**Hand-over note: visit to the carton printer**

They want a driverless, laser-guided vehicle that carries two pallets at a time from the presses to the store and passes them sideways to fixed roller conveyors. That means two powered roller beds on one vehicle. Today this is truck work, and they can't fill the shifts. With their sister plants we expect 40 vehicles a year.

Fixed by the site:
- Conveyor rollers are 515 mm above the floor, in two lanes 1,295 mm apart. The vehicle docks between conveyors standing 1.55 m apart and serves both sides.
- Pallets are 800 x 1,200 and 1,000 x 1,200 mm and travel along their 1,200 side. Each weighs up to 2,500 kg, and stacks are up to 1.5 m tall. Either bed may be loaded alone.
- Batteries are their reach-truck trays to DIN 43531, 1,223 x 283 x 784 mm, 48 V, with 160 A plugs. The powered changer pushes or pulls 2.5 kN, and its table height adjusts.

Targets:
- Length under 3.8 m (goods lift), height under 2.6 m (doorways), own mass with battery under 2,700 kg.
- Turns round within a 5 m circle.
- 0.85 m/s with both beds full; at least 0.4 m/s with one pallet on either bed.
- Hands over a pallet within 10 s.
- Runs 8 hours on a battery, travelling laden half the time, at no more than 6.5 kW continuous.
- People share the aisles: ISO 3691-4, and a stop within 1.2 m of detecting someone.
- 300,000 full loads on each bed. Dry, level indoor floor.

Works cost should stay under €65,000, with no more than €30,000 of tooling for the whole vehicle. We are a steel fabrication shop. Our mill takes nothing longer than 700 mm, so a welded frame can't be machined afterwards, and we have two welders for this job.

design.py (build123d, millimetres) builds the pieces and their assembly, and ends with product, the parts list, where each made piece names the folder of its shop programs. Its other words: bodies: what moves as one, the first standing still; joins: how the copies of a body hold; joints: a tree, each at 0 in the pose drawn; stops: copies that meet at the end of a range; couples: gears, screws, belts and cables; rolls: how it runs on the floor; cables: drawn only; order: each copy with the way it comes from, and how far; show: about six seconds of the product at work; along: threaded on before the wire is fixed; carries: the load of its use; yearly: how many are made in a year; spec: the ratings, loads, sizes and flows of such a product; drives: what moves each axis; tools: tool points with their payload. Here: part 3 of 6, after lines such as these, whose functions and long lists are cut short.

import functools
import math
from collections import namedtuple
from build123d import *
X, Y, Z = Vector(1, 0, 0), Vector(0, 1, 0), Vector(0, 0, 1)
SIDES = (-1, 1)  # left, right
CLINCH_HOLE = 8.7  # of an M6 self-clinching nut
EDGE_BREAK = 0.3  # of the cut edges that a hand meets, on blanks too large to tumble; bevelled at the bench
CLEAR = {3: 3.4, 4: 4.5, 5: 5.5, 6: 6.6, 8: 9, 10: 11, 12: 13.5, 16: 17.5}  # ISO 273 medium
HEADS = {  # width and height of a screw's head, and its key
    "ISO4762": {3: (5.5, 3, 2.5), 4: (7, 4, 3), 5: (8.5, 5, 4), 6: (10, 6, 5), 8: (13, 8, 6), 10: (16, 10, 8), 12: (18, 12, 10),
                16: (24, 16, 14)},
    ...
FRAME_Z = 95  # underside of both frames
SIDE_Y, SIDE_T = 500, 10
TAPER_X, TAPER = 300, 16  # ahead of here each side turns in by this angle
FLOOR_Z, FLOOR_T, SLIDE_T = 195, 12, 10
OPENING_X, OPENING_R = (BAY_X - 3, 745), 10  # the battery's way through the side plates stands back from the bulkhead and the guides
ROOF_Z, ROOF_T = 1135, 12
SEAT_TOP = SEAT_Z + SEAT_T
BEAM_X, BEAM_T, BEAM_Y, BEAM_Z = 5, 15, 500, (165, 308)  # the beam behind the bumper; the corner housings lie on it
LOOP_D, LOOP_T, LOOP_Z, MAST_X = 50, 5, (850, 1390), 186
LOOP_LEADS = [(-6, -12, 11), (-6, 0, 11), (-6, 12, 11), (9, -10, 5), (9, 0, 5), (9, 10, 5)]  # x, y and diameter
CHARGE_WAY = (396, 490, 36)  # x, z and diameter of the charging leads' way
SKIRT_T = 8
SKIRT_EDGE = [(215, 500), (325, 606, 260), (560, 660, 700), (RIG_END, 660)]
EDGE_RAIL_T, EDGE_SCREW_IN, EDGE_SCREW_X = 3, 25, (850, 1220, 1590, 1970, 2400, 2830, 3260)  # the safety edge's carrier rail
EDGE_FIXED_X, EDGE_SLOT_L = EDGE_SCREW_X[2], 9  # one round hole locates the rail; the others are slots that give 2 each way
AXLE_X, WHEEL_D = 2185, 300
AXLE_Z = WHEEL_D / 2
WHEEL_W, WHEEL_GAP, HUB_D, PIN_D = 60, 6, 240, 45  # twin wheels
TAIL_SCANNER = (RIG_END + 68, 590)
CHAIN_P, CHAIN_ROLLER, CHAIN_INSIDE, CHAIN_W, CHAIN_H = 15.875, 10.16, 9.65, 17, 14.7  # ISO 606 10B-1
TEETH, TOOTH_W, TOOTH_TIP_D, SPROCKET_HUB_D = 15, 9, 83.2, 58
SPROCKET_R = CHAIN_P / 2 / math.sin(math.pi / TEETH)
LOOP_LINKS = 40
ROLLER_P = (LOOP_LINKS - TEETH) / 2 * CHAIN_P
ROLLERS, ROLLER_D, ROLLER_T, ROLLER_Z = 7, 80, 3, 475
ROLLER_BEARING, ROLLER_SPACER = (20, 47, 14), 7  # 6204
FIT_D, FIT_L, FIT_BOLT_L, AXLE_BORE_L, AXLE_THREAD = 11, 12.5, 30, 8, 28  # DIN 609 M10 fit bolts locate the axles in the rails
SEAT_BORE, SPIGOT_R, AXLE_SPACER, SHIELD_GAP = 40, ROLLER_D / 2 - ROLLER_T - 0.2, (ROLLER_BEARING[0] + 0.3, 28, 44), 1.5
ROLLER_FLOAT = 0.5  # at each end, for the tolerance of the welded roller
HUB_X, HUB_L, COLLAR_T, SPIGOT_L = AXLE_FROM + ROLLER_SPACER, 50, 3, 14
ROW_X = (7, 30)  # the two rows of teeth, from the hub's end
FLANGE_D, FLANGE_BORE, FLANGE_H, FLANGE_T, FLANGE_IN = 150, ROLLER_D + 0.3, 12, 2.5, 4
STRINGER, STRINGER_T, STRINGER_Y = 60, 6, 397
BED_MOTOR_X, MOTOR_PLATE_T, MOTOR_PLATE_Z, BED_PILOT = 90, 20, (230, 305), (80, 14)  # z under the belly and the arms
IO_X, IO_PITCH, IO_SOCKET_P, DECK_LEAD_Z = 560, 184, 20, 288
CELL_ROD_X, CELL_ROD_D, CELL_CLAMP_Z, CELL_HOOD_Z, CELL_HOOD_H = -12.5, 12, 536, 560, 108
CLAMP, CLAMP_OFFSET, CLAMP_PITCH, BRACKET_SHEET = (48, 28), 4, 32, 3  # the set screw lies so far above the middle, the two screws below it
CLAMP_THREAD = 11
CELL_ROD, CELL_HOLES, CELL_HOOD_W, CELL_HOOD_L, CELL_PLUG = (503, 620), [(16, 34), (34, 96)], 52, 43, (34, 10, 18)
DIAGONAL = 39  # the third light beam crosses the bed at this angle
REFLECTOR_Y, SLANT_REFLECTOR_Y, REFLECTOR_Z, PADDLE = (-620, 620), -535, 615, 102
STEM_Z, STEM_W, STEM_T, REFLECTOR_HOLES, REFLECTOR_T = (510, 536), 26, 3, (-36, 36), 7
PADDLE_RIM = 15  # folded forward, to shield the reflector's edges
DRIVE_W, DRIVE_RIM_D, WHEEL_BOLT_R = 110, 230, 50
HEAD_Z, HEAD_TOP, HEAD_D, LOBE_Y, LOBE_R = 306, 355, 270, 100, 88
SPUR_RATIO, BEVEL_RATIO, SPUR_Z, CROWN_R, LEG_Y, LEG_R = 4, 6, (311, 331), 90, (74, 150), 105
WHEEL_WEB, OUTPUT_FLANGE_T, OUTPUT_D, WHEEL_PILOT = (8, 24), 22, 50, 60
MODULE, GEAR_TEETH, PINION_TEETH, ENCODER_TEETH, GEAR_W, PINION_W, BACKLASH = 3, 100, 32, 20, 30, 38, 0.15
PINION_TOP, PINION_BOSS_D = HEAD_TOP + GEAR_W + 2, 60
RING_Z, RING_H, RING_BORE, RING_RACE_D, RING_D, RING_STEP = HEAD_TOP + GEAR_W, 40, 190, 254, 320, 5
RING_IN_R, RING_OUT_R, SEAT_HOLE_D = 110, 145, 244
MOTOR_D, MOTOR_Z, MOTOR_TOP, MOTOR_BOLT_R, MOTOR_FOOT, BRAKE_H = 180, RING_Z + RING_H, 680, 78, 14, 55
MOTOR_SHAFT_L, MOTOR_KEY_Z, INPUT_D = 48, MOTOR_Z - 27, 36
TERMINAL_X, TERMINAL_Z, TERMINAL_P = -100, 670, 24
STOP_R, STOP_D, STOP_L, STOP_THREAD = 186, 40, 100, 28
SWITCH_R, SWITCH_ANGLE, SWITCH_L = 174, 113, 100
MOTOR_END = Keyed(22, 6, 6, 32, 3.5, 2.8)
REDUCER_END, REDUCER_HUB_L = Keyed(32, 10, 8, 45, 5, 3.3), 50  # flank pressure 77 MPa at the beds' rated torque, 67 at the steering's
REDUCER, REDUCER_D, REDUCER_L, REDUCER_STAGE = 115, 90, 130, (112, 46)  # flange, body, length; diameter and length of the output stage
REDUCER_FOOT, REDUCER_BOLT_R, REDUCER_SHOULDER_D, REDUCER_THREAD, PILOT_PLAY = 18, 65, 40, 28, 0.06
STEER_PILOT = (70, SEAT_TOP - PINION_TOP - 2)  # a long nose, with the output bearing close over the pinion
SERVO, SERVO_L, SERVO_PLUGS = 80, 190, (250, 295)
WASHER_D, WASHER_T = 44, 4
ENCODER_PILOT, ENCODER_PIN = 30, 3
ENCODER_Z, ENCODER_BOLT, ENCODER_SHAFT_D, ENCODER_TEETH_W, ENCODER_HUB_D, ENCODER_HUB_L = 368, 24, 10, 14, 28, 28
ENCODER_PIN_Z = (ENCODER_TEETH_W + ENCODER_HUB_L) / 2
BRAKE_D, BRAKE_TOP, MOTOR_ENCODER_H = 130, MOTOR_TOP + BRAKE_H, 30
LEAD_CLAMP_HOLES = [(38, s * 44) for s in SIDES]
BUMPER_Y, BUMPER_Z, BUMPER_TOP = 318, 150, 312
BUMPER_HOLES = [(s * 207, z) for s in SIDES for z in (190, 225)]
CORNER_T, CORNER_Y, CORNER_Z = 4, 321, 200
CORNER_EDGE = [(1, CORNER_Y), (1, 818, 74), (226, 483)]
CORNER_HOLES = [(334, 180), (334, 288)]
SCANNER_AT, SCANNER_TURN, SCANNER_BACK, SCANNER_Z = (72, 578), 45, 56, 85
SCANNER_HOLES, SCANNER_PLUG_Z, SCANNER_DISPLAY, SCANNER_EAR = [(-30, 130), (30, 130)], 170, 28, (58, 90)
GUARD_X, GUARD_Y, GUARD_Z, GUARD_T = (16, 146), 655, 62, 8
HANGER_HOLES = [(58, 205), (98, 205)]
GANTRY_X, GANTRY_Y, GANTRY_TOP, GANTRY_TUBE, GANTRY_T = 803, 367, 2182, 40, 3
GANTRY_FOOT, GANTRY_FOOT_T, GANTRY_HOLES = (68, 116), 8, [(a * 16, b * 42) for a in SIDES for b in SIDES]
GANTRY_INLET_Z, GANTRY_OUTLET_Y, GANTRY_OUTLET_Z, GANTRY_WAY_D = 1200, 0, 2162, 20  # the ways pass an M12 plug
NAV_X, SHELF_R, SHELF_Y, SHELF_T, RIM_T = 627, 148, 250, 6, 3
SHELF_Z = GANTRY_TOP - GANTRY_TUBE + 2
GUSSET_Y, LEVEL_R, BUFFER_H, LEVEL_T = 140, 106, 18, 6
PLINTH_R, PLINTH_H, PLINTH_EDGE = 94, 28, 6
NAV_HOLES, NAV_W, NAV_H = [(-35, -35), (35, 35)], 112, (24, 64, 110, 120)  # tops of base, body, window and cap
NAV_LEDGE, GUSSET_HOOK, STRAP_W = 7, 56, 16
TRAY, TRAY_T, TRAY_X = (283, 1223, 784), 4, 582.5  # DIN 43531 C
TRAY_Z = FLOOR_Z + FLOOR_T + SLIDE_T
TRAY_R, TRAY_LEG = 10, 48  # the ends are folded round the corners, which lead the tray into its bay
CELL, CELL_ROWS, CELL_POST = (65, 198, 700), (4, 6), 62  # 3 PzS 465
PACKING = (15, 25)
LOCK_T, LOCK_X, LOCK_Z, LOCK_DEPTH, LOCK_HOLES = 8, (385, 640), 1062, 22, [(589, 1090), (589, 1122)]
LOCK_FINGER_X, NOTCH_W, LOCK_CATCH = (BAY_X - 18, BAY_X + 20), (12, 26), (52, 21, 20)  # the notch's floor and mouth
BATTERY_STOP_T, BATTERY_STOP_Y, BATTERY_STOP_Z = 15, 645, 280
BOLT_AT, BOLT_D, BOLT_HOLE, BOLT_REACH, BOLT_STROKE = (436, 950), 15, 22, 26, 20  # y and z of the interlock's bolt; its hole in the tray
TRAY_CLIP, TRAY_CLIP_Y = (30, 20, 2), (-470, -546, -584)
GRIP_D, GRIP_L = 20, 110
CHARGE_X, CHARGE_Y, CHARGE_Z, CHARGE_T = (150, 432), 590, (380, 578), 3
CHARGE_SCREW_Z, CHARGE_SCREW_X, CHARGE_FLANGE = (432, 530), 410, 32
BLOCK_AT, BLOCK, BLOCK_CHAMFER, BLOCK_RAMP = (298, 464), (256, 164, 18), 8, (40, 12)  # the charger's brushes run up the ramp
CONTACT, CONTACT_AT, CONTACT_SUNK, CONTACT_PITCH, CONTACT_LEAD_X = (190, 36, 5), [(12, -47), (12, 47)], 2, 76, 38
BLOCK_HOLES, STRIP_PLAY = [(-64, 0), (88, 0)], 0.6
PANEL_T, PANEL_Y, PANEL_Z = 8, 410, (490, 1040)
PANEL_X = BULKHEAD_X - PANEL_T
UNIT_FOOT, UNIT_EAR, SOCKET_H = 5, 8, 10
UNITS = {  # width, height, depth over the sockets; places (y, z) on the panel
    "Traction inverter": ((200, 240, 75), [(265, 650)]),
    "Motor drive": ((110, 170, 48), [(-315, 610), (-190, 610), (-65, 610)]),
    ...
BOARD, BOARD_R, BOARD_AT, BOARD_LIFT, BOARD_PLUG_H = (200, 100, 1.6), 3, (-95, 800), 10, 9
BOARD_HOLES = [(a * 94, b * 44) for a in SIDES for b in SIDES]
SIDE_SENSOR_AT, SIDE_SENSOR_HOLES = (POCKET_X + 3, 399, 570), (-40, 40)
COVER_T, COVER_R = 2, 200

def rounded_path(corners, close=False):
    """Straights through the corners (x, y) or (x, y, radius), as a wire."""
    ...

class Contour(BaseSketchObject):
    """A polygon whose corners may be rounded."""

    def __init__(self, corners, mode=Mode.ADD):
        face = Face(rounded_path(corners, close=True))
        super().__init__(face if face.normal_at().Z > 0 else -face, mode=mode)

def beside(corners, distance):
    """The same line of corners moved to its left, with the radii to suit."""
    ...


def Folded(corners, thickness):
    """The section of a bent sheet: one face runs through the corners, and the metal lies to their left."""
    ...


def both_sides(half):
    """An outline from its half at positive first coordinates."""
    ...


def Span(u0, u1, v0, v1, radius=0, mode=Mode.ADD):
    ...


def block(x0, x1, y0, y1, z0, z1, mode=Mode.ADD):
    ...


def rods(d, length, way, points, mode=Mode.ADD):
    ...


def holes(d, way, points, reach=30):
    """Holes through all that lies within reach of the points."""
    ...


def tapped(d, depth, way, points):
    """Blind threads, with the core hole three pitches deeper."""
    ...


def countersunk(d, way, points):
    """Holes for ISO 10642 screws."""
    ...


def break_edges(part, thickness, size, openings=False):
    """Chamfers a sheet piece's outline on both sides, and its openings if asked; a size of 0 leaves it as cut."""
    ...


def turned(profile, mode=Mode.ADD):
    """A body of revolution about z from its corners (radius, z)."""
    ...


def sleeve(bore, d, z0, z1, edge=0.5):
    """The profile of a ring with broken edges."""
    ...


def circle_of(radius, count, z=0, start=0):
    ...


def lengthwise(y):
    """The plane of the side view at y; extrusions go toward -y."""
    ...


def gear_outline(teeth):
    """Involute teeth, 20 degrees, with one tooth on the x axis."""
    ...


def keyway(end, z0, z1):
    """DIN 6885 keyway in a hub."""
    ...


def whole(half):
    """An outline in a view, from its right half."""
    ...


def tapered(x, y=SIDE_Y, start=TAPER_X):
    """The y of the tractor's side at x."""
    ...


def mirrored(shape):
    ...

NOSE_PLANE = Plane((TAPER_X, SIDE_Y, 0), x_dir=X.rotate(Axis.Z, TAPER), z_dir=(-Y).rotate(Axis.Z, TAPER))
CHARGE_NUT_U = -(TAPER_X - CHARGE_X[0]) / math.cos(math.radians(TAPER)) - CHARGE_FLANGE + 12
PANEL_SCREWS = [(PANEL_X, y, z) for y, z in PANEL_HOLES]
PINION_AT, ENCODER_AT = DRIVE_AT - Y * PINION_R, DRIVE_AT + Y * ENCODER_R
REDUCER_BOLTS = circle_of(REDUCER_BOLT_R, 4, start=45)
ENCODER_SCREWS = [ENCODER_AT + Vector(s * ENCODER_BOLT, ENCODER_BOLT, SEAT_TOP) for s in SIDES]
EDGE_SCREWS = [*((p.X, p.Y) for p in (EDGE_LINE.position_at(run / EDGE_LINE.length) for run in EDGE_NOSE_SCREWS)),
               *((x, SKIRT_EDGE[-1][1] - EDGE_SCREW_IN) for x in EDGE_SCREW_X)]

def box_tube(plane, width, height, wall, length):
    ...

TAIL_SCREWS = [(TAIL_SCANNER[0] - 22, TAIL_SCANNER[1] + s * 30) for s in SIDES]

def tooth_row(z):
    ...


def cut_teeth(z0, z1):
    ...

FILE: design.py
SPACER_L = ROLLER_SPACER - ROLLER_FLOAT


def make_axle_spacer():
    """Lies between the rail and the bearing's inner ring, and shields the bearing"""
    r, nose, shield = (d / 2 for d in AXLE_SPACER)
    with BuildPart() as part:
        turned([(r + 0.4, 0), (shield, 0), (shield, SPACER_L - SHIELD_GAP), (nose, SPACER_L - SHIELD_GAP), (nose, SPACER_L),
                (r + 0.4, SPACER_L), (r, SPACER_L - 0.4), (r, 0.4)])
    return part.part


FLANGE_SLOPE = FLANGE_H / (FLANGE_D - ROLLER_D) * 2


def flange_cone(r0, r1, lift=0.0):
    """The guide flange's hollow face between two radii."""
    return [(r, (FLANGE_D / 2 - r) * FLANGE_SLOPE + lift) for r in (r0, r1)]


def make_guide_flange():
    r0, r1 = FLANGE_BORE / 2, FLANGE_D / 2
    with BuildPart() as part:
        turned([*flange_cone(r0, r1), *flange_cone(r1, r0, FLANGE_T * math.hypot(1, FLANGE_SLOPE))])
    return part.part


def make_motor_sprocket():
    r = REDUCER_END.d / 2
    with BuildPart() as part:
        turned([(r, 0.5), (r + 0.5, 0), (SPROCKET_HUB_D / 2, 0), *tooth_row(ROW_X[0]), *tooth_row(ROW_X[1]),
                (SPROCKET_HUB_D / 2, REDUCER_HUB_L), (r + 0.5, REDUCER_HUB_L), (r, REDUCER_HUB_L - 0.5)])
        cut_teeth(0, REDUCER_HUB_L)
        keyway(REDUCER_END, 0, REDUCER_HUB_L)
    return part.part


def make_sensor_clamp():
    with BuildPart() as part:
        Box(-2 * CELL_ROD_X, *CLAMP)
        holes(CELL_ROD_D, Z, [(0, 0, 0)])
        tapped(5, CLAMP_THREAD, -X, [(-CELL_ROD_X, s * CLAMP_PITCH / 2, -CLAMP_OFFSET) for s in SIDES])
        rods(5, -CELL_ROD_X, -X, [(0, 0, CLAMP_OFFSET)], Mode.SUBTRACT)
    return part.part


def make_sensor_rod():
    r, length = CELL_ROD_D / 2 - 0.03, CELL_ROD[1] - CELL_ROD[0]
    with BuildPart() as part:
        turned([(0, 0), (r - 0.5, 0), (r, 0.5), (r, length - 0.5), (r - 0.5, length), (0, length)])
    return part.part


def make_sensor_hood():
    back, w, t = -CELL_ROD_D / 2 - BRACKET_SHEET, CELL_HOOD_W / 2, BRACKET_SHEET
    with BuildPart() as part:
        with BuildSketch():
            Folded([(CELL_HOOD_L, w), (back, w, 2 * t), (back, -w, 2 * t), (CELL_HOOD_L, -w)], t)
        extrude(amount=CELL_HOOD_H)
        holes(CLEAR[4], Y, [(x, w, z) for x, z in CELL_HOLES], 10)
    return part.part


SLANT_PADDLE = Pos(0, STEM_W / 2 + 10) * Rot(Z=-DIAGONAL) * Pos(0, PADDLE / 2 + 6)


def make_reflector_bracket():
    low, w = STEM_Z[0] - 14 - REFLECTOR_Z, PADDLE / 2
    with BuildPart() as part:
        with BuildSketch():
            Folded(whole([(-PADDLE_RIM, -w), (STEM_T, -w, 2 * STEM_T)]), STEM_T)
        extrude(amount=w, both=True)
        with BuildSketch(Plane.YZ):
            Contour(both_sides([(STEM_W / 2, low, 3), (STEM_W / 2, -w, 3), (STEM_W, -w), (STEM_W, 0)]))
        extrude(amount=STEM_T)
        holes(CLEAR[6], X, [(0, 0, z - REFLECTOR_Z) for z in STEM_Z])
        holes(4, X, [(0, 0, z) for z in REFLECTOR_HOLES])
    return part.part


def make_slant_bracket():
    rim, tip = ((SLANT_PADDLE * Pos(x, PADDLE / 2 - STEM_T)).position for x in (-PADDLE_RIM, 0))
    with BuildPart() as part:
        with BuildSketch():
            Folded([(rim.X, rim.Y), (tip.X, tip.Y, STEM_T), (0, STEM_W / 2 + 10, 2 * STEM_T), (0, -STEM_W / 2)], STEM_T)
        extrude(amount=PADDLE / 2, both=True)
        block(0, STEM_T, -STEM_W / 2, STEM_W / 2, STEM_Z[0] - 14 - REFLECTOR_Z, 0)
        holes(CLEAR[6], X, [(0, 0, z - REFLECTOR_Z) for z in STEM_Z])
        holes(4, X.rotate(Axis.Z, -DIAGONAL), [(SLANT_PADDLE * Pos(0, 0, z)).position for z in REFLECTOR_HOLES])
    return part.part

# ======== Steering ========

def make_steering_gear():
    """Runs greased. Contact stress is 490 MPa at the rated torque and 775 at the peak."""
    with BuildPart() as part:
        turned(sleeve(RING_BORE, MODULE * (GEAR_TEETH + 2) + 2, 0, GEAR_W, 0.8))
        extrude(gear_outline(GEAR_TEETH), GEAR_W, dir=Z, mode=Mode.INTERSECT)
        holes(CLEAR[10], Z, circle_of(RING_IN_R, 8, GEAR_W / 2, 22.5))
    return part.part


def make_steering_pinion():
    with BuildPart() as part:
        extrude(Plane.XY.offset(REDUCER_HUB_L) * gear_outline(PINION_TEETH), PINION_W, dir=-Z)
        rods(PINION_BOSS_D, REDUCER_HUB_L, Z, [(0, 0, 0)])
        turned(sleeve(REDUCER_END.d, MODULE * (PINION_TEETH + 2) + 2, 0, REDUCER_HUB_L), Mode.INTERSECT)
        keyway(REDUCER_END, 0, REDUCER_HUB_L)
    return part.part


def make_encoder_pinion():
    """A cross pin through hub and shaft clocks it and holds it up."""
    with BuildPart() as part:
        extrude(gear_outline(ENCODER_TEETH), ENCODER_TEETH_W, dir=Z)
        rods(ENCODER_HUB_D, ENCODER_HUB_L, Z, [(0, 0, 0)])
        holes(ENCODER_SHAFT_D, Z, [(0, 0, 0)])
        holes(ENCODER_PIN, X, [(0, 0, ENCODER_PIN_Z)])
    return part.part


def make_stop_pin():
    """The gearbox's lobe meets it, 5 degrees beyond the steering's range."""
    r = STOP_D / 2
    with BuildPart() as part:
        turned([(0, 0), (r - 0.5, 0), (r, -0.5), (r, 1 - STOP_L), (r - 1, -STOP_L), (0, -STOP_L)])
        tapped(16, STOP_THREAD, -Z, [(0, 0, 0)])
    return part.part


def make_end_washer():
    """Holds a hub on a reducer's shaft."""
    with BuildPart() as part:
        with BuildSketch():
            Circle(WASHER_D / 2)
        extrude(amount=WASHER_T)
        holes(CLEAR[12], Z, [(0, 0, 0)])
    return part.part


# ======== Bumper ========

def make_bumper(edge=EDGE_BREAK):
    with BuildPart() as part:
        with BuildSketch(Plane.YZ):
            Contour(both_sides([(60, BUMPER_Z + 14, 200), (130, BUMPER_Z, 100), (BUMPER_Y, BUMPER_Z, 3), (BUMPER_Y, BUMPER_TOP, 3)]))
        extrude(amount=BEAM_X)
        holes(CLEAR[10], X, [(0, y, z) for y, z in BUMPER_HOLES])
        break_edges(part, BEAM_X, edge)
    return part.part


@functools.cache
def make_right_corner_wall(edge=EDGE_BREAK):
    with BuildPart() as part:
        with BuildSketch(Plane.XY.offset(BUMPER_Z)):
            Folded(CORNER_EDGE[::-1], CORNER_T)
        extrude(amount=BUMPER_TOP - CORNER_T - BUMPER_Z)
        with BuildSketch(Plane.YZ.offset(-1)):
            Contour([(400, BUMPER_Z), (470, CORNER_Z), (700, CORNER_Z), (700, BUMPER_Z)])
        extrude(amount=300, mode=Mode.SUBTRACT)
        holes(CLEAR[6], X, [(0, y, z) for y, z in CORNER_HOLES])
        break_edges(part, CORNER_T, edge)
    return part.part


def make_left_corner_wall(edge=EDGE_BREAK):
    return mirrored(make_right_corner_wall(edge))


def make_corner_top(edge=EDGE_BREAK):
    with BuildPart() as part:
        with BuildSketch():
            Contour([*CORNER_EDGE, (96, tapered(96) + 2), (96, CORNER_Y)])
        extrude(amount=CORNER_T / 2, both=True)
        break_edges(part, CORNER_T, edge)
    return part.part


def make_scanner_bracket():
    """Hangs from the corner's top; the slots aim the scanner"""
    with BuildPart() as part:
        with BuildSketch(Plane.XZ):
            Span(-45, 45, CORNER_Z - 8, BUMPER_TOP - CORNER_T)
            with Locations(*((x, SCANNER_Z + z) for x, z in SCANNER_HOLES)):
                SlotCenterToCenter(6, CLEAR[6], rotation=90, mode=Mode.SUBTRACT)
            with Locations((0, SCANNER_Z + SCANNER_PLUG_Z)):
                Circle(10, mode=Mode.SUBTRACT)
        extrude(amount=CORNER_T / 2, both=True)
    return part.part


def make_guard_plate(edge=EDGE_BREAK):
    x0, x1 = GUARD_X
    with BuildPart() as part:
        with BuildSketch(Plane.XY.offset(GUARD_Z)):
            Contour(whole([(x0 + 8, 225, 10), (x0, 240, 10), (x0, GUARD_Y, 64), (x1, GUARD_Y, 64), (x1, 300, 30), (x0 + 52, 235, 60)]))
        extrude(amount=GUARD_T)
        break_edges(part, GUARD_T, edge)
    return part.part


def make_hanger():
    with BuildPart() as part:
        with BuildSketch(Plane.XZ):
            Contour([(95, GUARD_Z + GUARD_T), (135, GUARD_Z + GUARD_T), (135, 228, 8), (38, 228, 8), (38, 180, 8), (95, 150, 20)])
        extrude(amount=GUARD_T / 2, both=True)
        holes(CLEAR[10], Y, [(x, 0, z) for x, z in HANGER_HOLES])
    return part.part


# ======== Gantry ========

GANTRY_FRONT = GANTRY_X - GANTRY_TUBE / 2
POST_Z = ROOF_Z + GANTRY_FOOT_T
LEVEL_SCREWS = [Vector(NAV_X, 0, SHELF_Z + SHELF_T + BUFFER_H + LEVEL_T) + p for p in circle_of(LEVEL_R, 3, start=10)]
SHELF_TIP = GANTRY_FRONT - SHELF_Y / math.tan(math.asin(SHELF_R / math.hypot(GANTRY_FRONT - NAV_X, SHELF_Y)) * -1
        + math.atan2(SHELF_Y, GANTRY_FRONT - NAV_X))
SHELF_EDGE = [(GANTRY_FRONT, SHELF_Y), (SHELF_TIP, 0, SHELF_R), (GANTRY_FRONT, -SHELF_Y)]


def gantry_post(side):
    """Mitred at the top; side is where it stands."""
    top = GANTRY_TOP - GANTRY_TUBE / 2 - POST_Z
    with BuildPart() as part:
        box_tube(Plane.XY.offset(top / 2 + 20), GANTRY_TUBE, GANTRY_TUBE, GANTRY_T, top + 40)
        split(bisect_by=Plane((0, 0, top), z_dir=(0, -side, 1)), keep=Keep.BOTTOM)
        holes(GANTRY_WAY_D, X, [(-GANTRY_TUBE / 2, 0, GANTRY_INLET_Z - POST_Z)], 10)  # vent and cable way
    return part.part


def make_left_gantry_post():
    return gantry_post(-1)


def make_right_gantry_post():
    return gantry_post(1)


def make_gantry_bar():
    with BuildPart() as part:
        box_tube(Plane.XZ, GANTRY_TUBE, GANTRY_TUBE, GANTRY_T, 2 * GANTRY_Y + GANTRY_TUBE)
        for s in SIDES:
            split(bisect_by=Plane((0, s * GANTRY_Y, 0), z_dir=(0, -s, 1)))
        holes(GANTRY_WAY_D, X, [(-GANTRY_TUBE / 2, GANTRY_OUTLET_Y, GANTRY_OUTLET_Z - GANTRY_TOP + GANTRY_TUBE / 2)], 10)
    return part.part


def make_gantry_foot():
    """Four screws hold it to the roof"""
    with BuildPart() as part:
        with BuildSketch():
            RectangleRounded(*GANTRY_FOOT, 6)
        extrude(amount=GANTRY_FOOT_T)
        holes(CLEAR[8], Z, GANTRY_HOLES)
    return part.part


def make_shelf():
    with BuildPart() as part:
        with BuildSketch(Plane.XY.offset(SHELF_Z)):
            Contour(beside(SHELF_EDGE, RIM_T))
            Span(0, GANTRY_FRONT, -SHELF_Y, SHELF_Y, mode=Mode.INTERSECT)
        extrude(amount=SHELF_T)
        holes(6, Z, [(p.X, p.Y, SHELF_Z) for p in LEVEL_SCREWS])
    return part.part


def make_shelf_rim(edge=EDGE_BREAK):
    ends = [Vector(SHELF_EDGE[k]) + (Vector(SHELF_TIP, 0) - Vector(SHELF_EDGE[k])).normalized() * 1.6 for k in (0, 2)]
    with BuildPart() as part:
        with BuildSketch(Plane.XY.offset(SHELF_Z)):
            Folded([(ends[0].X, ends[0].Y), SHELF_EDGE[1], (ends[1].X, ends[1].Y)], RIM_T)
        extrude(amount=GANTRY_TOP + 2 - SHELF_Z)
        break_edges(part, RIM_T, edge)
    return part.part


def make_shelf_strap():
    """Lies across the bar's top, at each end of the rim."""
    with BuildPart() as part:
        with BuildSketch():
            RectangleRounded(GANTRY_TUBE, STRAP_W, 3)
        extrude(amount=RIM_T)
    return part.part


def make_gusset():
    with BuildPart() as part:
        with BuildSketch(Plane.XZ):
            Contour([(-150, SHELF_Z + SHELF_T), (0, SHELF_Z + SHELF_T), (0, GANTRY_TOP, 2 * GANTRY_T), (GUSSET_HOOK, GANTRY_TOP),
                     (GUSSET_HOOK, GANTRY_TOP + 12, 5), (-20, GANTRY_TOP + 26, 30), (-150, GANTRY_TOP - 10)])
        extrude(amount=RIM_T / 2, both=True)
    return part.part


def make_level_plate():
    with BuildPart() as part:
        with BuildSketch():
            Circle(LEVEL_R + 16)
        extrude(amount=LEVEL_T)
        holes(CLEAR[6], Z, circle_of(LEVEL_R, 3, start=10))
        holes(CLEAR[6], Z, NAV_HOLES)
    return part.part


def make_plinth():
    with BuildPart() as part:
        turned([(0, 0), (PLINTH_R, 0), (PLINTH_R, PLINTH_H - PLINTH_EDGE), (PLINTH_R - PLINTH_EDGE, PLINTH_H), (0, PLINTH_H)])
        holes(CLEAR[6], Z, NAV_HOLES, 40)
    return part.part


# ======== Battery and charging block ========

LOCK_Y = SIDE_Y + LOCK_T / 2
TRAY_IN, TRAY_IN_R = [TRAY[0] - 2 * TRAY_T, TRAY[1] - 2 * TRAY_T], TRAY_R - TRAY_T


def make_tray_side():
    with BuildPart() as part:
        with BuildSketch(Plane.YZ):
            Span(TRAY_LEG - TRAY[1] / 2, TRAY[1] / 2 - TRAY_LEG, 0, TRAY[2])
            with Locations(*((s * LOCK_Y, TRAY[2]) for s in SIDES)):
                floor, mouth = (w / 2 for w in NOTCH_W)
                Contour(both_sides([(floor, -LOCK_DEPTH - 2), (floor, -LOCK_DEPTH / 2), (mouth, 0)]), Mode.SUBTRACT)
        extrude(amount=TRAY_T / 2, both=True)
        holes(BOLT_HOLE, X, [(0, s * BOLT_AT[0], BOLT_AT[1] - TRAY_Z) for s in SIDES])
    return part.part


def make_tray_end(edge=EDGE_BREAK):
    w = TRAY[0] / 2
    with BuildPart() as part:
        with BuildSketch():
            Folded(both_sides([(w, -TRAY_LEG), (w, 0, TRAY_R)]), TRAY_T)
        extrude(amount=TRAY[2])
        holes(34, Y, [(0, 0, TRAY[2] - 34)])
        break_edges(part, TRAY_T, edge, openings=True)
    return part.part


def make_tray_bottom():
    with BuildPart() as part:
        with BuildSketch():
            RectangleRounded(*TRAY_IN, TRAY_IN_R)
        extrude(amount=TRAY_T)
    return part.part


def make_side_packing():
    with BuildPart() as part:
        with BuildSketch(Plane.YZ):
            Span(TRAY_IN_R - CELL[1] * CELL_ROWS[1] / 2, CELL[1] * CELL_ROWS[1] / 2, 0, CELL[2] - 20)
        extrude(amount=PACKING[0] / 2, both=True)
    return part.part


def make_end_packing():
    with BuildPart() as part:
        with BuildSketch(Plane.XZ):
            Span(TRAY_IN_R - TRAY_IN[0] / 2, TRAY_IN[0] / 2 - TRAY_IN_R, 0, CELL[2] - 20)
        extrude(amount=PACKING[1] / 2, both=True)
    return part.part


def make_lock_bar():
    """On the left only. Its finger drops into a flared notch of the tray, between the side plate and the catch."""
    (x0, x1), (a, b), top = LOCK_X, LOCK_FINGER_X, TRAY_Z + TRAY[2]
    with BuildPart() as part:
        with BuildSketch(Plane.XZ):
            Contour([(x0, LOCK_Z - 14, 6), (a - 4, LOCK_Z - 14, 6), (a, top - LOCK_DEPTH, 6), (b, top - LOCK_DEPTH, 6),
                     (b + 4, LOCK_Z - 14, 6), (x1, LOCK_Z - 14, 6), (x1, LOCK_Z + 12, 6), (606, LOCK_Z + 12, 4),
                     (606, LOCK_HOLES[1][1] + 14, 6), (572, LOCK_HOLES[1][1] + 14, 6), (572, LOCK_Z + 12, 4), (x0, LOCK_Z + 12, 6)])
        extrude(amount=LOCK_T / 2, both=True)
        holes(CLEAR[8], Y, [(x, 0, z) for x, z in LOCK_HOLES])
    return part.part


def make_lock_catch():
    """Backs the lock bar's finger when the battery pushes outward."""
    (length, out, t), x1, finger = LOCK_CATCH, OPENING_X[0], LOCK_FINGER_X[0] - 5
    slot = -SIDE_Y - LOCK_T - 0.6
    with BuildPart() as part:
        with BuildSketch(Plane.XY.offset(TRAY_Z + TRAY[2] - LOCK_DEPTH)):
            Contour([(x1 - length, -SIDE_Y), (finger, -SIDE_Y), (finger, slot, 2), (x1, slot), (x1, -SIDE_Y - out, 3),
                     (x1 - length, -SIDE_Y - out, 8)])
        extrude(amount=t)
    return part.part


def make_battery_stop():
    """Two of these on the right side plate stop the tray where the lock bar finds its notch"""
    y, top, low = TRAY[1] / 2, FLOOR_Z + FLOOR_T, FRAME_Z + 12
    with BuildPart() as part:
        with BuildSketch(Plane.YZ):
            Contour([(SIDE_Y, low), (y - 30, low, 30), (BATTERY_STOP_Y, top - 30, 30), (BATTERY_STOP_Y, BATTERY_STOP_Z, 8),
                     (y, BATTERY_STOP_Z, 3), (y, top, 6), (SIDE_Y, top)])
        extrude(amount=BATTERY_STOP_T / 2, both=True)
    return part.part


def make_lock_grip():
    r, h = GRIP_D / 2, GRIP_L / 2
    with BuildPart() as part:
        turned([(0, -h), (r - 2, -h), (r, 2 - h), (r, h - 2), (r - 2, h), (0, h)])
    return part.part


CHARGE_FRONT_Y = tapered(CHARGE_X[0], SIDE_Y + COVER_T / math.cos(math.radians(TAPER)))
CHARGE_FLANGE_X = CHARGE_X[0] - CHARGE_FLANGE * math.cos(math.radians(TAPER))


def make_charge_box(edge=EDGE_BREAK):
    """On the vehicle's left."""
    (x0, x1), t = CHARGE_X, CHARGE_T
    with BuildPart() as part:
        with BuildSketch(Plane.XY.offset(CHARGE_Z[0])):
            Folded([(CHARGE_FLANGE_X, -CHARGE_FRONT_Y + (x0 - CHARGE_FLANGE_X) * math.tan(math.radians(TAPER))),
                    (x0 + t, -CHARGE_FRONT_Y - t * math.tan(math.radians(TAPER)), 2 * t),
                    (x0 + t, t - CHARGE_Y, t), (x1 - t, t - CHARGE_Y, t), (x1 - t, -SIDE_Y - t, t), (x1 - 40, -SIDE_Y - t)][::-1], t)
        extrude(amount=CHARGE_Z[1] - CHARGE_Z[0])
        holes(CLEAR[6], Y, [(CHARGE_SCREW_X, -SIDE_Y, z) for z in CHARGE_SCREW_Z], 10)
        holes(CLEAR[6], CHARGE_NUT_WAY, CHARGE_NUTS, 10)
        holes(CLINCH_HOLE, Y, [(BLOCK_AT[0] + x, -CHARGE_Y, BLOCK_AT[1] + z) for x, z in BLOCK_HOLES], 10)
        holes(16.5, Y, [(CHARGE_SCREW_X, -CHARGE_Y, z) for z in CHARGE_SCREW_Z], 10)  # for the key
        holes(20.5, Y, [(BLOCK_AT[0] + x + CONTACT_LEAD_X, -CHARGE_Y, BLOCK_AT[1] + z) for x, z in CONTACT_AT], 10)
        with BuildSketch(lengthwise(-SIDE_Y + 1)), Locations(CHARGE_WAY[:2]):
            Circle(CHARGE_WAY[2] / 2 + 2)
        extrude(amount=t + 2, mode=Mode.SUBTRACT)
        break_edges(part, CHARGE_T, edge)
    return part.part


CHARGE_NUT_WAY = Vector(NOSE_PLANE.z_dir.X, -NOSE_PLANE.z_dir.Y, 0)
CHARGE_NUTS = [Vector(p.X, -p.Y, p.Z) for p in (NOSE_PLANE.from_local_coords((CHARGE_NUT_U, z)) for z in CHARGE_SCREW_Z)]


def make_charge_lid():
    (x0, x1), t = CHARGE_X, CHARGE_T
    with BuildPart() as part:
        with BuildSketch():
            Contour([(x0 + t, -CHARGE_FRONT_Y - 8), (x0 + t, t - CHARGE_Y, t), (x1 - t, t - CHARGE_Y, t), (x1 - t, -SIDE_Y - t, t),
                     (TAPER_X, -SIDE_Y - t), (x0 + 12, -CHARGE_FRONT_Y - 5)])
        extrude(amount=t)
    return part.part


CONTACT_SCREWS = [(x + k * CONTACT_PITCH, y) for x, y in CONTACT_AT for k in (-1, 0, 1)]


def make_insulator():
    with BuildPart() as part:
        Box(*BLOCK, align=(Align.CENTER, Align.CENTER, Align.MIN))
        chamfer(part.edges().group_by(Axis.Z)[-1], BLOCK_CHAMFER)
        with BuildSketch(Plane.XZ), Locations((-BLOCK[0] / 2, BLOCK[2])):
            Contour([(0, 0), (0, -BLOCK_RAMP[1]), (BLOCK_RAMP[0], 0)])
        extrude(amount=BLOCK[1], both=True, mode=Mode.SUBTRACT)
        with BuildSketch(Plane.XY.offset(BLOCK[2])), Locations(*CONTACT_AT):
            RectangleRounded(CONTACT[0] + STRIP_PLAY, CONTACT[1] + STRIP_PLAY, 4)
        extrude(amount=-CONTACT_SUNK, mode=Mode.SUBTRACT)
        holes(5, Z, CONTACT_SCREWS)
        holes(13.5, Z, [(x + CONTACT_LEAD_X, y) for x, y in CONTACT_AT])
        countersunk(6, -Z, [(x, y, BLOCK[2]) for x, y in BLOCK_HOLES])
    return part.part


def make_contact_strip():
    with BuildPart() as part:
        with BuildSketch():
            RectangleRounded(*CONTACT[:2], 4.5)
        extrude(amount=CONTACT[2])
        countersunk(5, -Z, [(k * CONTACT_PITCH, 0, CONTACT[2]) for k in (-1, 0, 1)])
    return part.part


# ======== Electrics ========

def on_panel(y, z):
    """The place of a unit: its x axis looks left, its y axis up, its z axis forward."""
    return Plane((PANEL_X, y, z), x_dir=-Y, z_dir=-X).location


def unit_holes(name):
    w, h, _ = UNITS[name][0]
    corners = [(a * (w / 2 - UNIT_EAR), b * (h / 2 - UNIT_EAR)) for a in SIDES for b in SIDES]
    return corners if w >= 200 else corners[::3]


UNIT_SEATS = [on_panel(*at) * Pos(hole) for name, (_, places) in UNITS.items() for at in places for hole in unit_holes(name)]
BOARD_SEATS = [on_panel(*BOARD_AT) * Pos(hole) for hole in BOARD_HOLES]


def make_panel():
    """Carries the electrics, and passes their heat to the bulkhead."""
    with BuildPart() as part:
        with BuildSketch(Plane.YZ.offset(PANEL_X)):
            Span(-PANEL_Y, PANEL_Y, *PANEL_Z, 10)
        extrude(amount=PANEL_T)
        holes(CLEAR[8], X, PANEL_SCREWS)
        holes(5, X, [seat.position for seat in UNIT_SEATS])
        holes(3, X, [seat.position for seat in BOARD_SEATS])
    return part.part


def make_relay_board():
    with BuildPart() as part:
        with BuildSketch():
            RectangleRounded(*BOARD[:2], BOARD_R)
            with Locations(*BOARD_HOLES):
                Circle(1.6, mode=Mode.SUBTRACT)
        extrude(amount=BOARD[2])
    return part.part


# ======== Bought: fasteners and bearings ========

def hexagon(flats, z0, z1, mode=Mode.ADD):
    with BuildSketch(Plane.XY.offset(z0), mode=Mode.PRIVATE) as outline:
        RegularPolygon(flats / 2, 6, major_radius=False)
    extrude(outline.sketch, z1 - z0, mode=mode)


def rounded_square(width, radius, z0, z1):
    with BuildSketch(Plane.XY.offset(z0), mode=Mode.PRIVATE) as outline:
        RectangleRounded(width, width, radius)
    extrude(outline.sketch, z1 - z0)


def disc(d, z0, z1, mode=Mode.ADD, at=(0, 0)):
    rods(d, z1 - z0, Z, [(*at, z0)], mode)


def crosswise(d, y0, y1, mode=Mode.ADD):
    """A cylinder about the drive wheel's axis."""
    rods(d, y1 - y0, Y, [(0, y0, AXLE_Z)], mode)


@functools.cache
def make_screw(standard, d, length):
    (w, h, key), r = HEADS[standard][d], d / 2
    tip = [(0, -length), (r - 0.5, -length), (r, 0.5 - length)]
    head = {"ISO4762": [(r, 0), (w / 2, 0), (w / 2, 0.9 * h), (0.45 * w, h), (0, h)], "ISO4017": [(r, 0), (0, 0)],
            "ISO4026": [(r, 0), (0, 0)], "ISO10642": [(r, -h), (w / 2, 0), (0, 0)]}
    button = [(r, 0), (w / 2, 0), (w / 2, 0.15 * h), (0.42 * w, 0.55 * h), (0.21 * w, h), (0, h)]
    with BuildPart() as part:
        turned(tip + head.get(standard, button))
        top = part.part.bounding_box().max.Z
        hexagon(key, top - 0.55 * d, top, Mode.SUBTRACT) if key else hexagon(w, 0, h)
    return part.part


def make_fit_bolt():
    """DIN 609 M10."""
    r, length = FIT_D / 2 - 0.01, FIT_BOLT_L
    with BuildPart() as part:
        turned([(0, -length), (4.5, -length), (5, 0.5 - length), (5, -FIT_L - 0.5), (r, -FIT_L), (r, 0), (0, 0)])
        hexagon(16, 0, 6.4)
    return part.part


def make_pin(d, length):
    """About its middle."""
    with BuildPart() as part:
        disc(d, -length / 2, length / 2)
    return part.part


def make_nut(d, flats, height):
    with BuildPart() as part:
        hexagon(flats, 0, height)
        disc(d, 0, height, Mode.SUBTRACT)
    return part.part


def make_lock_nut(d, flats, height, overall):
    with BuildPart() as part:
        hexagon(flats, 0, height)
        turned([(0, height), (0.47 * flats, height), (0.4 * flats, overall), (0, overall)])
        disc(d, 0, overall, Mode.SUBTRACT)
    return part.part


def make_ring(bore, d, height):
    with BuildPart() as part:
        turned(sleeve(bore, d, 0, height, 0.3))
    return part.part


def bearing_ring(size, race_d, inner):
    (bore, d, w), r = size, race_d / 2 + (0 if inner else 0.05)
    far, edge = (bore / 2, 0.3) if inner else (d / 2, -0.3)
    with BuildPart() as part:
        turned([(r, 0), (r, w / 2 - 2), (r + 1, w / 2), (r, w / 2 + 2), (r, w), (far + edge, w), (far, w - 0.3), (far, 0.3),
                (far + edge, 0)])
    return part.part


def make_stud(d, length):
    with BuildPart() as part:
        disc(d, 0, length)
    return part.part


def make_clinch_nut():
    with BuildPart() as part:
        turned([(3, -0.9), (4.35, -0.9), (4.35, 0), (5.5, 0), (5.5, 4), (3, 4)])
    return part.part


def make_bush(hole, length, bore, straight=0):
    """Lines a cable's hole, or a slot with a straight of this length. Its collar lies on z = 0, and its barb snaps out behind the wall."""
    a, r, far = bore / 2, hole / 2, -length - 0.1
    profile = [(a, far - 1.4), (r - 0.2, far - 1.4), (r + 0.3, far), (r, far), (r, 0), (r + 2, 0), (r + 2, 2), (a + 1, 2), (a, 1)]
    with BuildPart() as part:
        with BuildSketch(Plane.YZ.offset(straight / 2)) as section:
            Contour(profile)
        revolve(section.sketch, Axis((straight / 2, 0, 0), -Z), 180)
        if straight:
            extrude(section.sketch, straight, dir=-X)
        add(part.part.rotate(Axis.Z, 180))
    return part.part


def make_loop_grommet():
    """Grips the six leads that hang down to the drive unit."""
    r = LOOP_D / 2
    with BuildPart() as part:
        turned([(0, 4), (r + 4, 4), (r + 4, 0), (r, 0), (r, -LOOP_T), (r + 2, -LOOP_T), (r - 1, -LOOP_T - 5), (0, -LOOP_T - 5)])
        for x, y, d in LOOP_LEADS:
            holes(d + 0.2, Z, [(x, y, 0)])
    return part.part


def make_tray_clip():
    length, deep, t = TRAY_CLIP
    with BuildPart() as part:
        block(-TRAY_T / 2 - t, TRAY_T / 2 + t, -length / 2, length / 2, t - deep, t)
        block(-TRAY_T / 2, TRAY_T / 2, -length / 2, length / 2, -deep, 0, Mode.SUBTRACT)
    return part.part


def make_tube_plug():
    with BuildPart() as part:
        rounded_square(STRINGER, 2 * STRINGER_T, 0, 3)
        rounded_square(STRINGER - 2 * STRINGER_T, STRINGER_T, -8, 0)
    return part.part


def make_board_spacer():
    with BuildPart() as part:
        hexagon(5.5, 0, BOARD_LIFT)
        disc(3, -6, 0)
        disc(3, BOARD_LIFT - 7, BOARD_LIFT, Mode.SUBTRACT)
    return part.part


def key_outline(end, z):
    with BuildSketch(Plane.YZ.offset(end.d / 2 - end.shaft_depth), mode=Mode.PRIVATE) as outline, Locations((0, z)):
        SlotOverall(end.key_l, end.key_w, rotation=90)
    return outline.sketch


def make_key(end):
    with BuildPart() as part:
        extrude(key_outline(end, 0), end.key_h)
    return part.part


def make_chain():
    """About the middle of one sprocket, with the other along x. Its link plates are drawn as two bands"""
    half_links, step = LOOP_LINKS / 2, 360 / TEETH
    rollers = []
    for k in range(LOOP_LINKS // 2):
        links = k + 0.25  # from the far side of the first sprocket
        run = min(max(links - TEETH / 4, 0), half_links - TEETH / 2)
        p = Vector(-SPROCKET_R, 0).rotate(Axis.Z, -step * (links - run)) + X * run * CHAIN_P
        rollers += [p, X * ROLLER_P - p]
    with BuildPart() as part:
        with BuildSketch(), Locations((ROLLER_P / 2, 0)):
            SlotCenterToCenter(ROLLER_P, 2 * SPROCKET_R + CHAIN_H)
            SlotCenterToCenter(ROLLER_P, 2 * SPROCKET_R - CHAIN_H, mode=Mode.SUBTRACT)
        extrude(amount=CHAIN_W / 2, both=True)
        Box(1000, 200, CHAIN_INSIDE, mode=Mode.SUBTRACT)
        with Locations(*rollers):
            Cylinder(CHAIN_ROLLER / 2, CHAIN_INSIDE)
    return part.part


def tyre(bore, width):
    a, r, w = bore / 2, WHEEL_D / 2, width / 2
    with BuildPart() as part:
        turned([(a, -w), (r, -w, 5), (r, w, 5), (a, w)])
    return part.part


def make_load_tyre():
    return tyre(HUB_D, WHEEL_W)


# ======== Bought: drives ========

WHEEL_FLANGE_Y = WHEEL_WEB[1] + OUTPUT_FLANGE_T
WHEEL_BOLTS = circle_of(WHEEL_BOLT_R, 5)
GEAR_BOLTS, MOTOR_BOLTS = circle_of(RING_IN_R, 8, HEAD_TOP, 22.5), circle_of(MOTOR_BOLT_R, 4, MOTOR_Z, 45)
INPUT_R = LOBE_Y / (SPUR_RATIO + 1)
BEVEL_R = CROWN_R / BEVEL_RATIO


def make_drive_tyre():
    return tyre(DRIVE_RIM_D, DRIVE_W)


def make_drive_rim():
    (y0, y1), r, w = WHEEL_WEB, DRIVE_RIM_D / 2, DRIVE_W / 2
    with BuildPart() as part:
        turned([(WHEEL_PILOT / 2 + 0.03, y0), (r - 12, y0, 12), (r - 10, -w), (r, -w), (r, w), (r - 10, w), (r - 12, y1, 12),
                (WHEEL_PILOT / 2 + 0.03, y1)])
        holes(CLEAR[12], Z, WHEEL_BOLTS)
    return part.part


def make_gearbox():
    """Iron housing of the spur and bevel stages."""
    (y0, y1), (z0, z1) = LEG_Y, SPUR_Z
    with BuildPart() as part:
        disc(HEAD_D, HEAD_Z, HEAD_TOP)
        disc(2 * LOBE_R, HEAD_Z, HEAD_TOP, at=(0, LOBE_Y))
        disc(RING_BORE - 0.06, HEAD_TOP, MOTOR_Z)
        with BuildSketch(lengthwise(y1)):
            Contour([(-60, HEAD_Z), (-LEG_R, AXLE_Z + 30, 100), (-LEG_R, AXLE_Z - LEG_R, LEG_R - 1), (LEG_R, AXLE_Z - LEG_R, LEG_R - 1),
                     (LEG_R, AXLE_Z + 30, 100), (60, HEAD_Z)])
        extrude(amount=y1 - y0)
        crosswise(110, WHEEL_FLANGE_Y + 2, y0)
        crosswise(OUTPUT_D + 0.06, 0, y1 - 8, Mode.SUBTRACT)
        crosswise(2 * CROWN_R + 8, y0 + 10, y1 - 14, Mode.SUBTRACT)
        disc(2 * BEVEL_R + 0.06, AXLE_Z + CROWN_R, z1, Mode.SUBTRACT, (0, LOBE_Y))
        disc(2 * (LOBE_Y - INPUT_R) + 3, z0 - 0.1, z1 + 0.1, Mode.SUBTRACT, (0, LOBE_Y))
        disc(2 * INPUT_R + 3, z0 - 0.1, z1 + 0.1, Mode.SUBTRACT)
        disc(INPUT_D + 0.06, z1, MOTOR_Z, Mode.SUBTRACT)
        disc(120, MOTOR_Z - 5, MOTOR_Z, Mode.SUBTRACT)
        rods(10, 22, -Z, GEAR_BOLTS, Mode.SUBTRACT)
        rods(8, 22, -Z, MOTOR_BOLTS, Mode.SUBTRACT)
    return part.part


def make_input_pinion():
    with BuildPart() as part:
        disc(2 * INPUT_R - 0.5, *SPUR_Z)
        disc(INPUT_D, SPUR_Z[1], MOTOR_Z - 6)
        disc(MOTOR_END.d, MOTOR_Z - MOTOR_SHAFT_L - 2, MOTOR_Z, Mode.SUBTRACT)
        keyway(MOTOR_END, MOTOR_Z - MOTOR_SHAFT_L, MOTOR_Z)
    return part.part


def make_layshaft():
    (z0, z1), low = SPUR_Z, AXLE_Z + CROWN_R - 26
    with BuildPart() as part:
        turned([(0, low), (BEVEL_R - 4, low), (BEVEL_R, low + 26), (BEVEL_R, z0), (LOBE_Y - INPUT_R - 0.25, z0),
                (LOBE_Y - INPUT_R - 0.25, z1), (0, z1)])
    return part.part


def make_wheel_shaft():
    """With its crown wheel; z runs along the vehicle's y."""
    r, face, back = OUTPUT_D / 2, LOBE_Y + BEVEL_R + 0.5, LEG_Y[1] - 14.1
    with BuildPart() as part:
        turned([(0, WHEEL_WEB[0] + 2), (WHEEL_PILOT / 2, WHEEL_WEB[0] + 2), (WHEEL_PILOT / 2, WHEEL_WEB[1]), (66, WHEEL_WEB[1]),
                (66, WHEEL_FLANGE_Y), (r, WHEEL_FLANGE_Y), (r, LEG_Y[0] + 10.1), (r + 8, LEG_Y[0] + 10.1),
                (r + 8, face + 4), (CROWN_R - 26, face - 3), (CROWN_R, face), (CROWN_R, back), (r, back), (r, LEG_Y[1] - 9),
                (0, LEG_Y[1] - 9)])
        holes(12, Z, [p + Z * WHEEL_WEB[1] for p in WHEEL_BOLTS], OUTPUT_FLANGE_T)
    return part.part


def make_traction_stator():
    with BuildPart() as part:
        disc(MOTOR_D, MOTOR_Z, MOTOR_TOP)
        disc(119.9, MOTOR_Z - 4, MOTOR_Z)
        block(TERMINAL_X - 12, -80, -38, 38, TERMINAL_Z - 60, TERMINAL_Z)
        disc(101, MOTOR_Z + 30, MOTOR_TOP - 30, Mode.SUBTRACT)
        disc(MOTOR_END.d + 0.06, MOTOR_Z - 4, MOTOR_TOP, Mode.SUBTRACT)
        rods(26, MOTOR_TOP, Z, [Vector(p.X * 1.05, p.Y * 1.05, MOTOR_Z + MOTOR_FOOT) for p in MOTOR_BOLTS], Mode.SUBTRACT)
        holes(CLEAR[8], Z, MOTOR_BOLTS)
    return part.part


def make_traction_rotor():
    with BuildPart() as part:
        disc(MOTOR_END.d, MOTOR_Z - MOTOR_SHAFT_L, BRAKE_TOP + 15)
        extrude(key_outline(MOTOR_END, MOTOR_KEY_Z), MOTOR_END.key_h, mode=Mode.SUBTRACT)
        disc(100, MOTOR_Z + 30.1, MOTOR_TOP - 30.1)
        disc(100, MOTOR_TOP + 8, MOTOR_TOP + 16)  # the brake's disc
    return part.part


def make_brake():
    """With the yoke and lever that lift it by hand for towing, drawn as one with it"""
    r, yoke = BRAKE_D / 2, MOTOR_TOP + 22
    with BuildPart() as part:
        disc(BRAKE_D + 10, yoke, yoke + 16)
        disc(12, yoke, yoke + 16, at=(0, r + 4.5))
        block(-BRAKE_D, BRAKE_D, -BRAKE_D, -10, yoke, yoke + 16, Mode.SUBTRACT)
        disc(8, yoke + 16, yoke + 110, at=(0, r + 4.5))
        disc(16, yoke + 110, yoke + 135, at=(0, r + 4.5))
        disc(BRAKE_D, MOTOR_TOP, BRAKE_TOP)
        disc(104, MOTOR_TOP + 7.8, MOTOR_TOP + 16.2, Mode.SUBTRACT)
        disc(MOTOR_END.d + 4, MOTOR_TOP, BRAKE_TOP, Mode.SUBTRACT)
        rods(5, 12, -Z, [(*hole, BRAKE_TOP) for hole in LEAD_CLAMP_HOLES], Mode.SUBTRACT)
    return part.part


def make_motor_encoder():
    top = BRAKE_TOP + MOTOR_ENCODER_H
    with BuildPart() as part:
        disc(58, BRAKE_TOP, top)
        disc(MOTOR_END.d + 0.1, BRAKE_TOP, BRAKE_TOP + 16, Mode.SUBTRACT)
        rods(9, SOCKET_H, Z, [(x, y, top) for x, y, _ in LOOP_LEADS[4:]])
    return part.part

def race(r):
    """The line between the slewing ring's halves."""
    middle = RING_Z + (RING_H + RING_STEP) / 2
    return [(r, middle - 6), (r + 5, middle), (r, middle + 6)]


def make_inner_slewing_ring():
    a, r, top = RING_BORE / 2, RING_RACE_D / 2, RING_Z + RING_H
    with BuildPart() as part:
        turned([(a, RING_Z), (r, RING_Z), *race(r), (r, top), (a, top)])
        holes(CLEAR[10], Z, GEAR_BOLTS, 80)
    return part.part


def make_outer_slewing_ring():
    r, low = RING_RACE_D / 2 + 0.06, RING_Z + RING_STEP
    with BuildPart() as part:
        turned([(RING_D / 2, low), (r, low), *race(r), (r, low + RING_H), (RING_D / 2 - 1, low + RING_H), (RING_D / 2, low + RING_H - 1)])
        holes(10, Z, circle_of(RING_OUT_R, 6, low), RING_H)
    return part.part


STEER_REACH, BED_REACH = SEAT_TOP - PINION_TOP, BED_MOTOR_X - HUB_X - REDUCER_HUB_L  # from a reducer's face to its shaft's shoulder


def reducer(pilot, pilot_l, hole):
    """Size 115: its output bearings take 6.7 kN across the shaft's middle."""
    with BuildPart() as part:
        rounded_square(REDUCER, 10, 0, REDUCER_FOOT)
        disc(REDUCER_STAGE[0], 0, REDUCER_STAGE[1])
        disc(REDUCER_D, 0, REDUCER_L - 16)
        rounded_square(SERVO, 12, REDUCER_L - 16, REDUCER_L)
        disc(pilot - PILOT_PLAY, -pilot_l, 0)
        disc(REDUCER_SHOULDER_D + 0.06, -pilot_l, 30, Mode.SUBTRACT)
        disc(68, 30, 100, Mode.SUBTRACT)
        disc(16.06, 100, REDUCER_L, Mode.SUBTRACT)
        holes(hole, Z, REDUCER_BOLTS, REDUCER_FOOT)
    return part.part


def make_steering_reducer():
    return reducer(*STEER_PILOT, CLEAR[8])


def make_bed_reducer():
    return reducer(*BED_PILOT, 10)


def make_reducer_shaft(reach):
    """With its planet carrier."""
    end, r, shoulder = 0.5 - reach - REDUCER_HUB_L, REDUCER_END.d / 2, REDUCER_SHOULDER_D / 2
    with BuildPart() as part:
        turned([(0, end), (r - 1, end), (r, end + 1), (r, -reach), (shoulder, -reach), (shoulder, 30.1), (33, 30.1), (33, 99.9), (0, 99.9)])
        extrude(key_outline(REDUCER_END, -reach - REDUCER_HUB_L / 2), REDUCER_END.key_h, mode=Mode.SUBTRACT)
        disc(12, end, end + REDUCER_THREAD, Mode.SUBTRACT)
    return part.part


def make_servo_stator():
    z = REDUCER_L
    with BuildPart() as part:
        rounded_square(SERVO, 12, z, z + SERVO_L)
        rods(20, SERVO / 2 + 14, X, [(0, 0, at) for at in SERVO_PLUGS])
        disc(45, z + 14, z + 124, Mode.SUBTRACT)
        disc(16.06, z, z + SERVO_L - 12, Mode.SUBTRACT)
    return part.part


def make_servo_rotor():
    with BuildPart() as part:
        disc(16, 100.4, REDUCER_L + SERVO_L - 14)
        disc(44, REDUCER_L + 14.1, REDUCER_L + 123.9)
    return part.part


def make_angle_encoder():
    with BuildPart() as part:
        with BuildSketch():
            RectangleRounded(2 * ENCODER_BOLT + 14, 2 * ENCODER_BOLT + 14, 7)
        extrude(amount=6)
        disc(56, 6, 56)
        disc(ENCODER_PILOT - 0.06, -50, 0)
        disc(ENCODER_SHAFT_D + 0.04, -50, 20, Mode.SUBTRACT)
        disc(24, 20, 30, Mode.SUBTRACT)
        holes(CLEAR[5], Z, [p - ENCODER_AT - Z * SEAT_TOP for p in ENCODER_SCREWS], 6)
    return part.part


def make_encoder_shaft():
    with BuildPart() as part:
        disc(ENCODER_SHAFT_D - 0.02, ENCODER_Z - SEAT_TOP, 20.1)
        disc(23, 20.1, 29.9)
        holes(ENCODER_PIN, X, [(0, 0, ENCODER_Z + ENCODER_PIN_Z - SEAT_TOP)])
    return part.part


def make_limit_switch():
    with BuildPart() as part:
        disc(12, HEAD_TOP + 3 - SEAT_TOP, HEAD_TOP + 3 - SEAT_TOP + SWITCH_L)
    return part.part


# ======== Bought: sensors, controls and supply ========

def make_front_scanner():
    """Hangs head down; its back looks to -y."""
    back = SCANNER_BACK - CORNER_T / 2
    with BuildPart() as part:
        turned([(0, 0), (40, 0, 4), (48, 22, 6), (48, 34), (44, 36), (40, 70), (47, 74), (47, 80), (0, 80)])
        with BuildSketch(Plane.XY.offset(80)):
            Contour(both_sides([(50, -back, 8), (50, 50, 46)]))
        extrude(amount=120)
        with Locations(Rot(Z=SCANNER_DISPLAY)):
            block(-20, 20, 46, 60, 88, 106, Mode.SUBTRACT)  # its display
        ear, height = SCANNER_EAR
        block(-ear - 6, ear + 6, -12, -4, height - 7, height + 7)
        rods(8, 4, Y, [(s * ear, -4, height) for s in SIDES])  # the screws of its mounting ears
        rods(6, 12, Y, [(x, -back, z) for x, z in SCANNER_HOLES], Mode.SUBTRACT)
    return part.part


def make_rear_scanner():
    with BuildPart() as part:
        turned([(0, 0), (49, 0, 5), (49, -48, 4), (38, -52), (42, -78, 4), (0, -80)])
        rods(5, 10, -Z, [(x - TAIL_SCANNER[0], y - TAIL_SCANNER[1], 0) for x, y in TAIL_SCREWS], Mode.SUBTRACT)
    return part.part


def make_side_sensor():
    with BuildPart() as part:
        with BuildSketch(lengthwise(12)):
            Contour([(0, -56), (0, 56), (-52, 56, 16), (-52, -56, 30)])
        extrude(amount=24)
        rods(4, 10, -X, [(0, 0, z) for z in SIDE_SENSOR_HOLES], Mode.SUBTRACT)
    return part.part


def along_skirt(section):
    """Swept along the right skirt's edge. The section's corners: outward from that edge, and up from the skirt's underside."""
    start = Vector(*SKIRT_EDGE[0], FRAME_Z - SKIRT_T)
    way = (Vector(SKIRT_EDGE[1][:2]) - Vector(SKIRT_EDGE[0])).normalized()
    with BuildSketch(Plane(start, x_dir=Z.cross(way), z_dir=way), mode=Mode.PRIVATE) as profile:
        Contour(section)
    sweep(profile.sketch, Pos(Z=start.Z) * rounded_path(SKIRT_EDGE))


EDGE_SLOT = [(-8, 0), (-8, -6), (-10, -6), (-10, -3), (-15, -3), (-15, -30), (-10, -30), (-10, -27), (-8, -27), (-8, -33)]


def make_safety_edge(side):
    """Its foot lies behind the carrier rail's lips."""
    with BuildPart() as part:
        along_skirt([*EDGE_SLOT, (-8, -37), (34, -37, 12), (34, -4, 16), (0.1, SKIRT_T - 2), (0.1, 0)])
    return part.part if side > 0 else mirrored(part.part)


def make_edge_rail(side):
    """Backs the safety edge, and is screwed under the skirt"""
    inner, back, t = -EDGE_SCREW_IN - 7, EDGE_SLOT[4][0] - EDGE_RAIL_T, EDGE_RAIL_T
    with BuildPart() as part:
        along_skirt([*EDGE_SLOT, (back, EDGE_SLOT[-1][1]), (back, -t), (inner, -t), (inner, 0)])
        with BuildSketch(Plane.XY.offset(FRAME_Z - SKIRT_T)):
            for x, y in EDGE_SCREWS:
                with Locations((x, y)):
                    if x == EDGE_FIXED_X:
                        Circle(CLEAR[5] / 2)
                    else:
                        SlotOverall(EDGE_SLOT_L, CLEAR[5])
        extrude(amount=2 * t, both=True, mode=Mode.SUBTRACT)
    return part.part if side > 0 else mirrored(part.part)


def make_laser_base():
    with BuildPart() as part:
        rounded_square(NAV_W, 24, 0, NAV_H[0])
        rods(14, SOCKET_H, X, [(NAV_W / 2, 0, NAV_H[0] / 2)])
        rods(6, 14, Z, NAV_HOLES, Mode.SUBTRACT)
    return part.part


def make_laser_body():
    with BuildPart() as part:
        rounded_square(NAV_W, 24, *NAV_H[:2])
        chamfer(part.edges().group_by(Axis.Z)[-1], 3)
        with BuildSketch(*(lengthwise(y) for y in (NAV_W / 2, NAV_LEDGE - NAV_W / 2))):
            Contour([(-NAV_W / 2, NAV_H[0] + 14), (NAV_W / 2, NAV_H[1] - 6), (NAV_W / 2, NAV_H[1]), (-NAV_W / 2, NAV_H[1])])
        extrude(amount=NAV_LEDGE, mode=Mode.SUBTRACT)  # the sloping ledge on each side
        rods(6, 1.5, -X, [(-NAV_W / 2, y, NAV_H[0] + 6) for y in (-10, -22)])  # its lamps
    return part.part


def make_laser_window():
    with BuildPart() as part:
        turned([(0, NAV_H[1]), (38, NAV_H[1]), (34, NAV_H[2]), (0, NAV_H[2])])
    return part.part


def make_laser_cap():
    with BuildPart() as part:
        turned([(0, NAV_H[2]), (48, NAV_H[2]), (48, NAV_H[2] + 4), (30, NAV_H[3], 40), (0, NAV_H[3])])
    return part.part


def make_photocell():
    wall = CELL_HOOD_W / 2 - BRACKET_SHEET
    with BuildPart() as part:
        with BuildSketch(lengthwise(wall)):
            Contour([(9, 26, 2), (50, 26, 2), (50, CELL_HOOD_H + 2, 6), (9, CELL_HOOD_H + 2, 2)])
        extrude(amount=25)
        disc(12, CELL_PLUG[2], 26, at=CELL_PLUG[:2])
        rods(4, 10, -Y, [(x, wall, z) for x, z in CELL_HOLES], Mode.SUBTRACT)
    return part.part


def make_reflector():
    with BuildPart() as part:
        with BuildSketch(Plane.YZ):
            RectangleRounded(84, 84, 3)
        extrude(amount=-REFLECTOR_T)
        holes(CLEAR[4], X, [(0, 0, z) for z in REFLECTOR_HOLES])
    return part.part


IO_BOX = (IO_PITCH - 20, 36, 36)
IO_SOCKETS = [Vector(IO_SOCKET_P * (k - 3.5), -IO_BOX[1] / 2, -IO_BOX[2] / 2) for k in range(8)]


def make_io_box():
    w, deep, h = IO_BOX
    with BuildPart() as part:
        block(-IO_PITCH / 2 - 8, IO_PITCH / 2 + 8, -3, 0, -h / 2, h / 2)
        block(-w / 2, w / 2, -deep, 0, -h / 2, h / 2)
        rods(10, SOCKET_H, -Z, IO_SOCKETS[:3])
        rods(15, SOCKET_H, -Z, IO_SOCKETS[3:])
        holes(CLEAR[5], Y, [(s * IO_PITCH / 2, 0, 0) for s in SIDES])
    return part.part


STOP_BOX, STOP_BOX_LID, STOP_BOX_GLAND = (72, 80, 56), 22, 14
